**Hand-over after the visit: 1-inch ball valve for water**

The customer fits out plant rooms and pump stations. He needs a hand-operated ball valve that shuts off hot or cold water, and he will take 200,000 a year.

**What it joins**
- Female G1 threads to ISO 228-1 at both ends, with at least 12 mm of usable thread.
- Fitters hold the end they are working on with an ordinary spanner.

**Duty**
- 25 bar working pressure; every shell is tested at 37.5 bar.
- Water up to 90 °C. Drained sites fall to -20 °C, and the rooms are damp.
- Tight in either direction, from 0.2 bar to 25 bar.
- It stands fully open or fully shut for months, then must turn at once. It is not used for throttling.
- The open passage is straight and at least 21 mm across; pumping costs matter to him.

**Use**
- One gloved hand, no tool. Turning at 25 bar may take at most 4 N m, and no finger should have to push with more than 75 N.
- A quarter turn, clockwise to shut, with a firm stop at each end. The position must be plain from across the room.
- Valves sit side by side on pipes at 100 mm centres. Each must turn freely whatever position its neighbour is in.

**Limits**
- At most 75 mm between end faces.
- Nothing higher than 60 mm above the pipe's axis.
- At most 450 g, since long runs hang on light clips.
- Factory cost of at most €5.50. He buys on price, and scrap metal sold back counts in our favour.

**Our side**
We are a plumbing-valve maker. Our presses close two dies and have no side cores. Assembly is by hand at a bench, so nothing should need selecting or shimming.

## Design

## What 25 bar and one hand ask for

The brief leads to five loads; the diameters in them are settled further down:

- **Shell:** 37.5 bar (3.75 MPa) on test. I allow 100 MPa in brass.
- **Ball:** at 25 bar the shut ball is pushed downstream over a sealing ring about 24 mm across: π/4 × 24² × 2.5 = 1.1 kN.
- **Stem:** pressure drives it outward with π/4 × 10.5² × 2.5 = 216 N.
- **Body joint:** π/4 × 39² × 3.75 = 4.5 kN on test.
- **Hand:** 4 N m through handle, stem and ball, and against either stop.

## Getting the ball inside

A ball needs an unbroken band for the seats both open and shut. With a 22 mm bore, that band vanishes at a ball of 22 × √2 = 31 mm. I choose 34.4 mm. The bore is 22 mm, not the bare 21, because it gives 10% more area. A 24 mm bore would give 31% more, but would take the tightest valves to about 4 N m at 25 bar.

| Layout | Result at the brief's limits | Verdict |
|---|---|---|
| One-piece body, ball put in through the port | The G1 thread passes a ball of about 30 mm; in the same proportion its bore is 19 mm | Misses 21 mm |
| Three pieces, bolted | One more forging, a set of bolts and a second joint to seal | Loses on cost |
| Body and one screwed cap | One joint, M39 × 1 | Chosen |

The cap screws in to its flange, so the distance between the seats is set without shims. High-strength anaerobic resin locks and seals the thread. On test, 6 mm of full thread carries about 4,500 / (π × 38 × 6 × 0.5) = 13 MPa in shear.

## Tight at 0.2 bar, free at 25

A ball on trunnions would turn more easily, but it needs bearings and sprung seats. A floating ball lets line pressure do the sealing. When the valve is shut, the ball's slot lies along the pipe, so the ball can slide on the stem's tang towards either seat.

Pressure does little at 0.2 bar, so the seats need preload. Pocket depths, seat thicknesses and ball are each held to ±0.05 mm; five such sizes add up to ±0.25 mm. A flat-backed PTFE ring would have to be crushed by that amount, or would leave a gap. I make each seat a disc spring instead. It stands on a 28 mm heel over a floor dished by 8°, and the ball bends its lip back 0.3 mm. The two seats give 0.6 mm in all, more than the stack can take away. Preload is an estimated 220 N when new. PTFE creeps, so what months at 90 °C leave of it must be measured, and the lip stiffened if it is too little. Near full pressure the seat's back lands on the floor, which then carries the 1.1 kN.

Friction at 25 bar, with a coefficient of 0.08 and a mean arm of 15 mm, is 0.08 × 1,130 / cos 44° × 0.015 = 1.9 N m. Washer, O-rings and the other seat bring the estimate to 2.4 N m.

## A stem that cannot blow out

The stem goes in from inside. It is 36.8 mm long, so it passes upright through the cap's opening. Its 13.8 mm collar is 3.3 mm wider than the neck's bore. A PTFE washer between collar and neck keeps brass off brass there after months at rest; it carries 216 N on 46 mm², or 4.7 MPa.

Two 8 × 1.5 mm O-rings sit in 8 mm grooves inside a 10.5 mm bore. Squeeze is (1.5 - 1.25) / 1.5 = 17%. A 14° cone opens the bore to 11.5 mm, so the 11 mm rings enter without being cut.

The weakest section in torsion is the 4 mm tang: 4,000 / (0.27 × 13.2 × 4²) = 70 MPa.

## A handle between neighbours

A single lever pushed by one finger needs 4,000 / 75 = 53 mm to that finger. The valve may be fitted either way round, so two such levers can point at each other, and at 100 mm centres they collide. Two wings share the load. Their flat tops run from about 24 to 35 mm from the stem, so finger and thumb push at about 30 mm: 4,000 / 60 = 67 N each.

The wings lie along the ball's bore and so show its position. Two tabs under the hub meet one lug on the neck, a quarter turn apart. At 4 N m the lug takes 4,000 / 12 = 333 N, 3.3 mm out from the neck; with a section modulus of about 18 mm³ that is 61 MPa. The nut clamps the handle on the stem's shoulder, 0.2 mm above the neck, so tightening it does not stiffen the valve. The same 0.2 mm limits how far the stem can drop.

The flatted hole is the handle's critical place. A boss gives it 6.3 mm of contact below the stem's thread. Peak pressure is 4,000 / (6.3 × 7.14² / 6) = 75 MPa, against a yield of about 160.

## Thin walls from two dies

The mass limit sets the shell. Adding 2 mm all over would cost about π × 43 × 68 × 2 × 0.0084 = 150 g and break the 450 g limit. The chamber wall is 1.5 mm between six low ribs: 3.75 × 38 / (2 × 1.5) = 48 MPa on test.

Casting risks pores in such a wall, so the body is forged. Without side cores it is forged solid, and the dies part through the axes of pipe and neck. Forging along the pipe would fill in the waist and the steps beside the neck.

| Piece | Material | Process | What the process asks |
|---|---|---|---|
| Body | Brass CW617N, nickel plated | Hot forged, blasted, plated, bored and threaded | Hexagon corners on the parting; lug along the pull, 3° draft |
| End cap | Brass CW617N, nickel plated | Forged along its axis, blasted, plated, turned | Parting at the flange; 1° draft on the hexagon |
| Ball | Brass CW617N, chrome plated | Turned from hollow bar, slot milled, polished | Bore and sphere in one chucking |
| Seats (2) | PTFE | Turned from tube | One chucking, to hold the thickness |
| Thrust washer | PTFE | Turned from tube | Plain ring |
| Stem | Brass CW617N | Turned from bar, flats and tang milled | Flats square to the tang |
| Handle | Aluminium A380, powder coated | Pressure die cast, hole broached | Draft of 1.5 to 3° |

Plated brass suits the cost limit better than a stainless ball. Bought parts are two EPDM O-rings, chosen for hot water, and a zinc-plated M10 lock nut with a nylon ring, DIN 985.

## Bench order

1. Press one seat into the body and one into the cap.
2. Put washer and greased O-rings on the stem. Bring it in through the body's large mouth and push it up the neck.
3. Set the tang along the pipe and slide the ball onto it.
4. Put resin on the cap's thread and screw the cap in to its flange.
5. Fit the handle and tighten the nut.
6. Check torque and stops. Once the resin has cured, test every shell at 37.5 bar and the seats for leaks both ways.

## Check against the brief

| Target | Verdict |
|---|---|
| G1, at least 12 mm of thread | Met: 14 mm at both ends |
| Spanner grip at each end | Met with an adjustable spanner: hexagons, 37 mm across flats at the ends; the cap's draft widens its own to 37.5 mm at the flange |
| 37.5 bar shell test | To be tested: 48 MPa calculated in the plain chamber wall, more where the neck's hole breaks it. A bare hole would give about 2.5 × 48 = 120 MPa, over the 100 allowed, so the peak there must be worked out and the wall thickened if the neck doesn't lower it enough |
| Tight both ways, 0.2 to 25 bar | To be tested |
| -20 to 90 °C, damp rooms, months at rest | To be tested. Open: water shut in round the ball can freeze and split the wall; the chamber needs a drain, or the customer must be asked whether drained valves can stand half open |
| Passage at least 21 mm | Met: 22 mm |
| At most 4 N m at 25 bar | Estimated 2.4, and about 3.5 at the tightest tolerances; to be tested, see below |
| At most 75 N per finger | Met at 4 N m when pushed at least 27 mm from the stem: 67 N at 30 mm |
| Quarter turn, clockwise to shut, stops, visible position | Met: 90° |
| Pipes at 100 mm centres | Met: 21 mm between two shut handles |
| Length at most 75 mm | Met: 68 mm |
| Height at most 60 mm | Met: 52 mm |
| Mass at most 450 g | The pieces add up to about 397 g; to be weighed |
| €5.50 | Not costed; needs prices for all pieces and labour, less the scrap's value |

Trade-offs, with what stays open until release:

- **Torque margin.** 25 bar with the tightest tolerances reaches about 3.5 N m, which leaves room for 4 / 3.5 - 1 = 14% more friction; anything beyond that exceeds the limit. A 24 mm bore would raise the pressure's share from 1.9 to 2.4 N m and leave no room at all. The 22 mm bore costs 16% of that passage's area, and the tightest valves must still be tested after a long rest. Should they exceed 4 N m, the seats' 0.3 mm squeeze has to come down.
- **Chips.** Boring out the solid forging turns an estimated 450 g of brass per body into scrap.
- **Wide handle.** A 79 mm span gives gloved fingers room, but is large for this size. At 80 mm centres two shut handles would almost touch.
- **Plug clearance.** A solid plug with a chamfered end can run on past the port's thread, so both ports bottom on a floor 18.3 mm from the centre. The ball reaches 17.2 mm and pressure moves it about 0.2 mm closer, which leaves 0.9 mm. With a body 1 mm shorter, its floor would lie 0.1 mm from the centred ball, and pressure would press the ball against the plug.
- **Fitting torque.** The resin joint is not meant to carry it, so the spanner must hold the end being fitted. Unscrewing a pipe with the wrong hexagon held could turn the cap out under pressure, so I choose a high-strength resin: each MPa of shear on 6 mm of thread holds π × 39 × 6 × 19.5 = 14 N m. Before release the joint must be tested at 90 °C to hold more torque than a G1 pipe takes to loosen; failing that, the cap needs a locking pin, which isn't in the model yet.
- **Bare brass.** Faces cut after plating have no nickel.

design.py (build123d, millimetres) builds the pieces and their assembly, and ends with product, the parts list, where each made piece names the folder of its shop programs. Its other words: bodies: what moves as one, the first standing still; joins: how the copies of a body hold; joints: a tree, each at 0 in the pose drawn; holds_by: the pair that keeps a setting, or hand, or load; stops: copies that meet at the end of a range; order: each copy with the way it comes from, and how far; show: about six seconds of the product at work; stands: false if it is held, hung or bolted down; mounted: what a wall, door or bench holds; yearly: how many are made in a year; spec: the ratings, loads, sizes and flows of such a product.

FILE: design.py
"""Two-piece brass ball valve, G1 female, PN25, with a butterfly handle. It stands shut."""
from math import cos, radians, tan

from build123d import *


# Lengths along the pipe and heights are measured from the centre of the ball.

# Ports: G1 to ISO 228-1
G1_D, G1_CORE, G1_PITCH = 33.249, 30.5, 2.309
PORT_THREAD, PORT_DEPTH, MOUTH_D, THROAT_D = 14, 15.7, 33.8, 23
HEX_AF, HEX_D, HEX_BLEND, FACE_D, END_CHAMFER = 37, 41, 3, 37.6, 1.2

# Body
BODY_END, JOINT = 34, 18  # long enough for a plug to bottom clear of the ball
COLLAR_D, COLLAR_END = 43.4, -14.5
BAND_D, BAND_END = 42.2, -6.7
BELLY_D, BELLY_END = 41, 7.7
WAIST_D, WAIST_START = 36.6, 11
STEP, HEX_START, HEX_FULL = 1.2, 15, 17
RIB_D, RIB_FOOT, RIB_H, RIB_FLANK, RIB_DROP, RIB_END = 43.2, 7.4, 4, 35, 8.5, 12
RIB_BLEND = 0.6
NECK_D, NECK_BLEND = 17.4, 1.5
NECK_TOP = 33.8  # the handle lands here before the stem can drop onto the ball
LUG_W, LUG_H, LUG_Z, LUG_ROOT, LUG_REACH = 4.8, 6.6, 29, 7, 14.5
FORGE_DRAFT = 3
CHAMBER_D, CHAMBER_END = 38, 7
JOINT_D, JOINT_PITCH, JOINT_THREAD = 39, 1, 10  # M39x1 between body and cap
STEM_BORE, THRUST_D, THRUST_Z = 10.5, 14, 21.5  # stepped bore that keeps the stem in
LEAD_IN, LEAD_ANGLE = 2, 14  # cone that closes the O-rings into the bore
EDGE = 0.3

# End cap
CAP_END = 34
CAP_TURN = 10  # where the hexagon comes to stand when the cap is tight
CAP_DRAFT = 1  # small, so that a spanner bears on the flats
FLANGE_D, FLANGE_RIM, FLANGE_CONE = 43.6, 2.5, 2
SPIGOT_END, SPIGOT_MOUTH, RELIEF_D, RELIEF_W = 9, 34, 37.5, 2

# Ball and seats
BALL_D, BORE = 34.4, 22  # shut or open, the rims of the bore lie clear of the bands that seal
SLOT_W, SLOT_Z = 4.1, 13.3
POCKET_D, POCKET_START = 29, 10.3  # pocket depths, seat thickness and ball hold +-0.05
POCKET_DISH = 8  # degrees by which the floor falls away behind the seat's lip
SEAT_FRONT, SEAT_BACK = 10.8, 14.4
SEAT_D, SEAT_RIM, SEAT_HEEL_D = POCKET_D + 0.08, 0.4, 28  # the rim is a light press, the heel has room to spread
SEAT_FACE_D, SEAT_CONE = 25, 39
SEAT_SQUEEZE = 0.3  # a seat is drawn free; the ball bends its lip back so far along the pipe, with about 220 N

# Stem
STEM_TOP = 50.5
STEM_D, SHOULDER_Z = STEM_BORE - 0.06, NECK_TOP + 0.2
STEM_THREAD, STEM_PITCH, STEM_THREAD_Z, TIP_CHAMFER, TIP_LEAD = 10, 1.5, 40.3, 1, 0.6
FLATS_AF, TANG_W, TANG_Z = 7, 4, SLOT_Z + 0.4
STEM_COLLAR_D, STEM_COLLAR_Z = 13.8, 17.5
WASHER_BORE, WASHER_T = 10.6, 1
WASHER_Z = THRUST_Z - WASHER_T
GROOVE_D, GROOVE_W, GROOVES_Z = 8, 2, (26, 30)
ORING_CORD = 1.5

# Handle
HUB_D, HUB_BOTTOM, HUB_SHOULDER, HUB_TOP, HUB_TOP_D = 26.8, 33, 39.8, 42.6, 22.2
RECESS_D, NUT_Z = 19.6, 41.5
SKIRT_BORE, TAB_BOTTOM, NOTCH_CORNER = 22, 27.8, 2.9
SPAN, WING_T, WING_BOTTOM, WING_TOP, WING_EDGE = 79, 5.6, 33.3, 52, 1.5
WING_ROOT, WING_KNEE, WING_TIP, WING_RISE = 8, 22.5, 37.5, 43
CAST_DRAFT, CORE_DRAFT, WEB_Z = 1.5, 3, 38
BOSS_D, KEY_PLAY = 16, 0.05  # the boss carries the flatted hole down to the stem's shoulder
PARTING_Z = WING_BOTTOM + WING_EDGE

# Lock nut, tightened to 4 N m; it clamps the handle on the shoulder of the stem
LOCK_NUT = "nylon-insert lock nut DIN 985 M10"
NUT_AF, NUT_CORNERS, NUT_H, NUT_HEX_H, NUT_MOUTH, NUT_TURN = 17, 19, 10, 6.2, 11.4, -7
INSERT_D, INSERT_Z, INSERT_H = 14, 6.8, 2.4

AXIS_Z = FLANGE_D / 2


def slope(angle):
    return tan(radians(angle))


def pocket_floor(d):
    """Where the dished floor of a seat pocket lies at the diameter d."""
    return SEAT_BACK + (SEAT_HEEL_D - d) / 2 * slope(POCKET_DISH)


def seat_face(d):
    """Where the conical face of a free seat lies at the diameter d."""
    return BALL_D / 2 / cos(radians(SEAT_CONE)) - d / 2 * slope(SEAT_CONE) - SEAT_SQUEEZE


def waterway(end):
    """Half section of a seat pocket, the throat behind it and the G1 port that opens at end."""
    floor, thread = end - PORT_DEPTH, end - PORT_THREAD
    return [(POCKET_START, POCKET_D / 2), (pocket_floor(POCKET_D), POCKET_D / 2), (pocket_floor(THROAT_D), THROAT_D / 2),
            (floor - EDGE, THROAT_D / 2), (floor, THROAT_D / 2 + EDGE), (floor, G1_CORE / 2), (thread, G1_CORE / 2),
            (thread, G1_D / 2), (end - (MOUTH_D - G1_D) / 2, G1_D / 2), (end, MOUTH_D / 2), (end, 0)]


def hexagon(growth=0):
    """Section of a spanner hexagon with blunt, blended corners."""
    with BuildSketch() as section:
        RegularPolygon(HEX_AF / 2 + growth, 6, major_radius=False, rotation=30)
        Circle(HEX_D / 2 + growth, mode=Mode.INTERSECT)
        fillet(section.vertices(), HEX_BLEND)
    return section.sketch


def end_chamfer(end):
    """Half section of the cut that takes the corners off a hexagon's end."""
    clear = FACE_D / 2 + (HEX_D - FACE_D)
    return [(end, FACE_D / 2), (end, clear), (end - 2 * END_CHAMFER, clear)]


def along_ribs(edges):
    return edges.filter_by_position(Axis.X, COLLAR_END, HEX_START)


def body_outside():
    """The outside of the body, solid, with its ends at their finished places."""
    with BuildPart() as outside:
        # Barrel, stepping down from the band to the waist
        with BuildSketch() as barrel:
            Polygon((-JOINT, 0), (HEX_FULL, 0), (HEX_FULL, WAIST_D / 2), (WAIST_START, WAIST_D / 2), (BELLY_END, BELLY_D / 2),
                    (BAND_END + STEP, BELLY_D / 2), (BAND_END, BAND_D / 2), (-JOINT, BAND_D / 2), align=None)
            fillet(barrel.vertices().filter_by_position(Axis.X, COLLAR_END, WAIST_START), 2)
        revolve(axis=Axis.X)
        # Neck, blended into the barrel
        with BuildSketch():
            Circle(NECK_D / 2)
        extrude(amount=NECK_TOP)
        fillet(outside.edges(Select.NEW), NECK_BLEND)
        # Six ribs run from the collar into the corners of the hexagon
        with BuildPart(mode=Mode.PRIVATE) as rib:
            with BuildSketch(Plane.YZ.offset(-JOINT)):
                with Locations((0, (COLLAR_D - RIB_H) / 2)):
                    Trapezoid(RIB_FOOT, RIB_H, 90 - RIB_FLANK)
            extrude(amount=JOINT + HEX_FULL)
            with BuildSketch() as crest:
                Polygon((-JOINT, 0), (HEX_FULL, 0), (HEX_FULL, HEX_D / 2), (RIB_END, HEX_D / 2),
                        (RIB_DROP, RIB_D / 2), (-JOINT, RIB_D / 2), align=None)
                fillet(crest.vertices().filter_by_position(Axis.X, RIB_DROP, RIB_END), 2)
            revolve(axis=Axis.X, mode=Mode.INTERSECT)
            fillet(along_ribs(rib.edges()).filter_by_position(Axis.Z, WAIST_D / 2, RIB_D), RIB_BLEND)
        add([rib.part.rotate(Axis.X, 60 * k) for k in range(1, 6)])
        fillet(along_ribs(outside.edges(Select.NEW)), RIB_BLEND)
        add(rib.part)  # the top rib, which the neck breaks, has no blend at its root
        # Joint collar
        with BuildSketch() as collar:
            Polygon((-JOINT, 0), (COLLAR_END + 2 * STEP, 0), (COLLAR_END + 2 * STEP, BELLY_D / 2),
                    (COLLAR_END, COLLAR_D / 2), (-JOINT, COLLAR_D / 2), align=None)
            fillet(collar.vertices().group_by(Axis.X)[1], 2)
        revolve(axis=Axis.X)
        # Hexagon
        with BuildPart():
            with BuildSketch():
                Polygon((HEX_START, 0), (BODY_END, 0), (BODY_END, COLLAR_D / 2), (HEX_FULL, HEX_D / 2),
                        (HEX_START, WAIST_D / 2), align=None)
            revolve(axis=Axis.X)
            with BuildSketch(Plane.YZ):
                add(hexagon())
            extrude(amount=BODY_END, mode=Mode.INTERSECT)
        # Stop lug
        with BuildSketch(Plane.XZ.offset(LUG_ROOT)) as lug:
            with Locations((0, LUG_Z)):
                Rectangle(LUG_W, LUG_H)
            fillet(lug.vertices().group_by(Axis.Y)[0], 2)
            fillet(lug.vertices().group_by(Axis.Y)[-1], 1.4)
        extrude(amount=LUG_REACH - LUG_ROOT, taper=FORGE_DRAFT)
        fillet(outside.edges(Select.NEW), 0.55)
        fillet(outside.faces().filter_by(Plane.XZ).sort_by(Axis.Z)[-1].edges(), 0.9)
    return outside.part


def make_body():
    with BuildPart() as body:
        add(body_outside())
        # Cap thread, ball chamber and port
        with BuildSketch():
            Polygon((-JOINT, 0), (-JOINT, JOINT_D / 2), (JOINT_THREAD - JOINT, JOINT_D / 2),
                    (JOINT_THREAD - JOINT, CHAMBER_D / 2), (CHAMBER_END, CHAMBER_D / 2), *waterway(BODY_END), align=None)
            Polygon(*end_chamfer(BODY_END), align=None)
        revolve(axis=Axis.X, mode=Mode.SUBTRACT)
        # Stem bore with its thrust face and a lead-in for the O-rings
        with BuildSketch(Plane.XZ):
            mouth = STEM_BORE / 2 + LEAD_IN * slope(LEAD_ANGLE)
            Polygon((0, 0), (THRUST_D / 2, 0), (THRUST_D / 2, THRUST_Z), (mouth, THRUST_Z),
                    (STEM_BORE / 2, THRUST_Z + LEAD_IN), (STEM_BORE / 2, NECK_TOP - EDGE),
                    (STEM_BORE / 2 + EDGE, NECK_TOP), (0, NECK_TOP), align=None)
        revolve(mode=Mode.SUBTRACT)
    return body.part


def cap_outside():
    """Flange and hexagon of the end cap."""
    rim = JOINT + FLANGE_RIM
    with BuildPart() as outside:
        with BuildSketch():
            Polygon((JOINT, 0), (rim + FLANGE_CONE, 0), (rim + FLANGE_CONE, MOUTH_D / 2), (rim, FLANGE_D / 2),
                    (JOINT, FLANGE_D / 2), align=None)
        revolve(axis=Axis.X)
        with BuildSketch(Plane.YZ.offset(rim)):
            add(hexagon((CAP_END - rim) * slope(CAP_DRAFT)))
        extrude(amount=CAP_END - rim, taper=CAP_DRAFT)
        fillet(outside.edges(Select.NEW), 0.8)
    return outside.part


def make_end_cap():
    with BuildPart() as cap:
        add(cap_outside())
        # Threaded spigot with its relief
        with BuildSketch():
            lead = (JOINT_D - RELIEF_D) / 2
            Polygon((SPIGOT_END, 0), (JOINT, 0), (JOINT, RELIEF_D / 2), (JOINT - RELIEF_W, RELIEF_D / 2),
                    (JOINT - RELIEF_W, JOINT_D / 2), (SPIGOT_END + lead, JOINT_D / 2), (SPIGOT_END, RELIEF_D / 2), align=None)
        revolve(axis=Axis.X)
        with BuildSketch():
            Polygon((SPIGOT_END, 0), (SPIGOT_END, SPIGOT_MOUTH / 2), *waterway(CAP_END), align=None)
            Polygon(*end_chamfer(CAP_END), align=None)
        revolve(axis=Axis.X, mode=Mode.SUBTRACT)
    return cap.part


def make_ball():
    """The bore lies along X; the slot crosses it, so that the shut ball can float against a seat."""
    with BuildPart() as ball:
        with BuildSketch() as section:
            Circle(BALL_D / 2)
            with Locations((0, BORE / 2)):
                Rectangle(BALL_D, BALL_D, align=(Align.CENTER, Align.MIN), mode=Mode.INTERSECT)
            # The rims that wipe the seats run tangent into the sphere
            fillet(section.vertices(), EDGE)
        revolve(axis=Axis.X)
        with BuildSketch(Plane.XY.offset(SLOT_Z)):
            Rectangle(SLOT_W, BALL_D)
        extrude(amount=BALL_D / 2, mode=Mode.SUBTRACT)
    return ball.part


def make_seat():
    """A disc spring of PTFE: it stands on its heel, and its back lands on the pocket's floor at full pressure."""
    with BuildPart() as seat:
        with BuildSketch():
            Polygon((seat_face(BORE), BORE / 2), (SEAT_BACK, BORE / 2), (SEAT_BACK, SEAT_HEEL_D / 2),
                    (SEAT_FRONT + SEAT_RIM, SEAT_D / 2), (SEAT_FRONT, SEAT_D / 2), (SEAT_FRONT, SEAT_HEEL_D / 2),
                    (seat_face(SEAT_FACE_D), SEAT_FACE_D / 2), align=None)
        revolve(axis=Axis.X)
    return seat.part


def make_thrust_washer():
    with BuildPart() as washer:
        with BuildSketch():
            Circle(STEM_COLLAR_D / 2)
            Circle(WASHER_BORE / 2, mode=Mode.SUBTRACT)
        extrude(amount=WASHER_T)
    return washer.part


def make_stem():
    with BuildPart() as stem:
        with BuildSketch(Plane.XZ):
            Polygon((0, TANG_Z), (STEM_COLLAR_D / 2, TANG_Z), (STEM_COLLAR_D / 2, WASHER_Z), (STEM_D / 2, WASHER_Z),
                    (STEM_D / 2, SHOULDER_Z), (STEM_THREAD / 2, SHOULDER_Z), (STEM_THREAD / 2, STEM_TOP - TIP_LEAD),
                    (STEM_THREAD / 2 - TIP_CHAMFER, STEM_TOP), (0, STEM_TOP), align=None)
            with Locations(*[(GROOVE_D / 2, z) for z in GROOVES_Z]):
                Rectangle(STEM_D, GROOVE_W, align=(Align.MIN, Align.CENTER), mode=Mode.SUBTRACT)
        revolve()
        # The flats for the handle run with the ball's bore, the tang across it
        for across, start, end, turn in ((FLATS_AF, SHOULDER_Z, STEM_TOP, 90), (TANG_W, TANG_Z, STEM_COLLAR_Z, 0)):
            with BuildSketch(Plane.XY.offset(start)):
                Circle(THRUST_D / 2)
                Rectangle(2 * THRUST_D, across, rotation=turn, mode=Mode.SUBTRACT)
            extrude(amount=end - start, mode=Mode.SUBTRACT)
    return stem.part


def flatted_hole():
    with BuildSketch() as hole:
        Circle((STEM_THREAD + KEY_PLAY) / 2)
        Rectangle(FLATS_AF + KEY_PLAY, HUB_D, mode=Mode.INTERSECT)
    return hole.sketch


def handle_blank():
    """The handle without its hole."""
    hub_r = HUB_D / 2
    with BuildPart() as handle:
        # Hub, widest at the parting line
        with BuildSketch(Plane.XZ) as hub:
            Polygon((0, TAB_BOTTOM), (hub_r - (PARTING_Z - TAB_BOTTOM) * slope(CAST_DRAFT), TAB_BOTTOM), (hub_r, PARTING_Z),
                    (hub_r - (HUB_SHOULDER - PARTING_Z) * slope(CORE_DRAFT), HUB_SHOULDER),
                    (HUB_TOP_D / 2, HUB_TOP), (0, HUB_TOP), align=None)
            fillet(hub.vertices().group_by(Axis.Y)[-2], 2.5)
            fillet(hub.vertices().group_by(Axis.Y)[-1].sort_by(Axis.X)[-1], 1)
        revolve()
        # Two wings, blended into the hub
        with BuildPart(mode=Mode.PRIVATE) as wing:
            with BuildSketch(Plane.YZ) as side:
                Polygon((WING_ROOT, WING_BOTTOM), (SPAN / 2, WING_BOTTOM), (WING_TIP, WING_TOP), (WING_KNEE, WING_TOP),
                        (WING_ROOT, WING_TOP - (WING_KNEE - WING_ROOT) * slope(WING_RISE)), align=None)
                fillet(side.vertices().group_by(Axis.Y)[-1], 3)
            extrude(amount=WING_T / 2, both=True)
            draft(wing.faces().filter_by(Plane.YZ), Plane.XY.offset(WING_BOTTOM), CAST_DRAFT)
            rim = wing.faces().sort_by(SortBy.AREA)[-2:].edges() + wing.edges().filter_by(Axis.X).sort_by(Axis.Y)[-1:]
            fillet(rim.filter_by_position(Axis.Y, hub_r, SPAN), WING_EDGE)
        with PolarLocations(0, 2):
            add(wing.part)
        fillet(handle.edges(Select.NEW), 0.8)
        # Two notches in the skirt leave two opposite tabs: one lies flat on the lug when shut, the other when open
        with BuildPart(mode=Mode.PRIVATE) as notch:
            with BuildSketch(Plane.XY.offset(HUB_BOTTOM)):
                flank = NOTCH_CORNER - (NOTCH_CORNER + HUB_D) * slope(FORGE_DRAFT)
                Polygon((NOTCH_CORNER, NOTCH_CORNER), (-HUB_D, flank), (-HUB_D, -HUB_D), (flank, -HUB_D), align=None)
            extrude(amount=TAB_BOTTOM - HUB_BOTTOM)
            draft(notch.faces().filter_by(Plane.XY, reverse=True), Plane.XY.offset(HUB_BOTTOM), CAST_DRAFT)
        with PolarLocations(0, 2):
            add(notch.part, mode=Mode.SUBTRACT)
        fillet(handle.edges().filter_by(GeomType.LINE).group_by(Axis.Z)[0], 1.2)
        # The hub is cored from below, round the boss
        with BuildSketch(Plane.XZ) as core:
            skirt = SKIRT_BORE / 2 - (WEB_Z - TAB_BOTTOM) * slope(CORE_DRAFT)
            boss = BOSS_D / 2 + (WEB_Z - SHOULDER_Z) * slope(CORE_DRAFT)
            Polygon((0, TAB_BOTTOM), (SKIRT_BORE / 2, TAB_BOTTOM), (skirt, WEB_Z), (boss, WEB_Z),
                    (BOSS_D / 2, SHOULDER_Z), (0, SHOULDER_Z), align=None)
            fillet(core.vertices().group_by(Axis.Y)[-1], 1)
        revolve(mode=Mode.SUBTRACT)
        # Recess for the nut
        with BuildSketch(Plane.XY.offset(HUB_TOP)):
            Circle(RECESS_D / 2)
        extrude(amount=NUT_Z - HUB_TOP, taper=CORE_DRAFT, mode=Mode.SUBTRACT)
    return handle.part


def make_handle():
    with BuildPart() as handle:
        add(handle_blank())
        extrude(flatted_hole(), NUT_Z, mode=Mode.SUBTRACT)
    return handle.part


def make_lock_nut():
    with BuildPart() as nut:
        with BuildSketch(Plane.XZ) as section:
            r = NUT_AF / 2 - 0.1
            Polygon((STEM_THREAD / 2, 0), (r, 0), (NUT_CORNERS / 2, 1), (NUT_CORNERS / 2, NUT_HEX_H - 1.2), (r, NUT_HEX_H),
                    (r, NUT_H), (NUT_MOUTH / 2, NUT_H), (NUT_MOUTH / 2, INSERT_Z + INSERT_H), (INSERT_D / 2, INSERT_Z + INSERT_H),
                    (INSERT_D / 2, INSERT_Z), (STEM_THREAD / 2, INSERT_Z), align=None)
            mouth, crown = section.vertices().group_by(Axis.Y)[-1].sort_by(Axis.X)
            fillet(crown, 2.1)
            fillet(section.vertices().sort_by_distance(mouth)[0], 0.5)
        revolve()
        with BuildSketch():
            RegularPolygon(NUT_AF / 2, 6, major_radius=False)
        extrude(amount=NUT_H, mode=Mode.INTERSECT)
    return nut.part


def make_nut_insert():
    with BuildPart() as insert:
        with BuildSketch(Plane.XY.offset(INSERT_Z)):
            Circle(INSERT_D / 2)
            Circle(STEM_THREAD / 2, mode=Mode.SUBTRACT)
        extrude(amount=INSERT_H)
    return insert.part


def make_o_ring():
    with BuildPart() as ring:
        Torus((GROOVE_D + ORING_CORD) / 2, ORING_CORD / 2)
    return ring.part


def thread(male, d, pitch, start, end):
    return {"male": male, "d": d, "pitch": pitch, "from": start, "to": end}


if __name__ == "__main__":
    centre, seat, o_ring = (0, 0, AXIS_Z), make_seat(), make_o_ring()
    assembly = Compound(children=[
        Location(centre) * make_body(),  # Body-1
        Location(centre, (-CAP_TURN, 0, 180)) * make_end_cap(),  # End cap-1
        Location(centre, (0, 0, 90)) * make_ball(),  # Ball-1
        Location(centre) * seat,  # Seat-1
        Location(centre, (0, 0, 180)) * seat,  # Seat-2
        Location(centre) * make_stem(),  # Stem-1
        Location((0, 0, AXIS_Z + WASHER_Z)) * make_thrust_washer(),  # Thrust washer-1
        *[Location((0, 0, AXIS_Z + z)) * o_ring for z in GROOVES_Z],  # O-ring
        Location(centre) * make_handle(),  # Handle-1
        Location((0, 0, AXIS_Z + NUT_Z), (0, 0, NUT_TURN)) * make_lock_nut(),  # Lock nut-1
        Location((0, 0, AXIS_Z + NUT_Z)) * make_nut_insert(),  # Nut insert-1
    ])

product = {
    "name": "1-inch brass ball valve with butterfly handle",
    "yearly": 200000,

    "pieces": {
        # Body and cap are cut after plating: their end faces and the cap's rim are bare brass too
        "Body": {"folder": "body", "material": "brass CW617N", "finish": "nickel", "inside": "brass", "threads": [
            thread(False, JOINT_D, JOINT_PITCH, [-JOINT, 0, 0], [JOINT_THREAD - JOINT, 0, 0]),
            thread(False, G1_D, G1_PITCH, [BODY_END, 0, 0], [BODY_END - PORT_THREAD, 0, 0])]},
        "End cap": {"folder": "end_cap", "material": "brass CW617N", "finish": "nickel", "inside": "brass", "threads": [
            thread(True, JOINT_D, JOINT_PITCH, [SPIGOT_END, 0, 0], [JOINT - RELIEF_W, 0, 0]),
            thread(False, G1_D, G1_PITCH, [CAP_END, 0, 0], [CAP_END - PORT_THREAD, 0, 0])]},
        "Ball": {"folder": "ball", "material": "brass CW617N", "finish": "chrome"},
        "Seat": {"folder": "seat", "material": "PTFE", "finish": "white plastic"},
        "Stem": {"folder": "stem", "material": "brass CW617N", "finish": "brass", "threads": [
            thread(True, STEM_THREAD, STEM_PITCH, [0, 0, STEM_TOP], [0, 0, STEM_THREAD_Z])]},
        "Thrust washer": {"folder": "thrust_washer", "material": "PTFE", "finish": "white plastic"},
        "Handle": {"folder": "handle", "material": "aluminium A380", "finish": "#06308c paint"},  # powder coat
        "O-ring": {"bought": f"ORING {GROOVE_D}x{ORING_CORD}", "material": "rubber EPDM"},
        "Lock nut": {"bought": LOCK_NUT, "material": "steel", "finish": "zinc steel", "grams": 11, "threads": [
            thread(False, STEM_THREAD, STEM_PITCH, [0, 0, 0], [0, 0, INSERT_Z])]},
        "Nut insert": {"bought": LOCK_NUT, "material": "PA6", "finish": "#0c2c66 plastic", "grams": 0.2},  # its bore is tight on the thread
    },
    "bodies": {
        "housing": ["Body-1", "End cap-1", "Seat-1", "Seat-2"],
        # The ball turns with the stem, but has 1 degree of backlash and floats on the tang
        "spindle": ["Stem-1", "Ball-1", "Thrust washer-1", "O-ring-1", "O-ring-2", "Handle-1", "Lock nut-1", "Nut insert-1"],
    },
    "joins": [["End cap-1", "Body-1", "glue"],  # anaerobic resin locks and seals the thread
              ["Seat-1", "Body-1", "press"], ["Seat-2", "End cap-1", "press"]],
    "joints": [{"name": "valve", "type": "hinge", "on": "housing", "moves": "spindle", "at": [0, 0, AXIS_Z + GROOVES_Z[0]],
                "axis": [0, 0, 1], "range": [0, 90], "holds_by": ["Seat-1", "Ball-1"]}],
    "stops": [{"joint": "valve", "at": angle, "between": ["Handle-1", "Body-1"]} for angle in (0, 90)],
    "order": [
        {"put": ["Body-1"]},
        {"put": ["Seat-1"], "from": [-1, 0, 0], "travel": 40},
        {"group": "stem", "steps": [
            {"put": ["Stem-1"]},
            {"put": ["Thrust washer-1"], "from": [0, 0, 1], "travel": 35},
            # The rings are stretched over a sleeve that covers thread and upper groove
            {"put": ["O-ring-1"], "from": [0, 0, 1], "travel": 30},
            {"put": ["O-ring-2"], "from": [0, 0, 1], "travel": 25}]},
        # The tang is narrower than the tip, so the stem passes the mouth a little below its middle
        {"put": ["@stem"], "path": [[0, 0, -(STEM_TOP + TANG_Z) / 2 - 0.2], [-35, 0, 0]]},
        {"put": ["Ball-1"], "from": [-1, 0, 0], "travel": 45},
        {"group": "cap", "steps": [
            {"put": ["End cap-1"]},
            {"put": ["Seat-2"], "from": [1, 0, 0], "travel": 15}]},
        {"put": ["@cap"], "from": [-1, 0, 0], "travel": 20},  # screwed in to its flange
        {"put": ["Handle-1"], "from": [0, 0, 1], "travel": 30},
        {"put": ["Lock nut-1", "Nut insert-1"], "from": [0, 0, 1], "travel": 20},  # screwed on
    ],
    "show": [{"move": {"valve": 90}, "seconds": 2.5}, {"move": {"valve": 90}, "seconds": 1}, {"move": {"valve": 0}, "seconds": 2.5}],
    "stands": False,
    "mounted": ["Body-1", "End cap-1"],  # a pipe holds each
    "spec": {
        "size": [BODY_END + CAP_END, SPAN, AXIS_Z + WING_TOP],
        "grams": 400,
        "mates": [["Body-1", "G1"], ["End cap-1", "G1"]],
        "loads": [{"in": "Body-1", "bar": 25}, {"in": "End cap-1", "bar": 25}, {"joint": "valve", "newton_metres": 4}],
        "flows": [{"of": "water", "bar": 25, "in": [2 - CAP_END, 0, AXIS_Z], "out": [BODY_END - 2, 0, AXIS_Z],
                   "open": {"valve": 90}, "shut": {"valve": 0}, "bore": BORE}],
    },
}
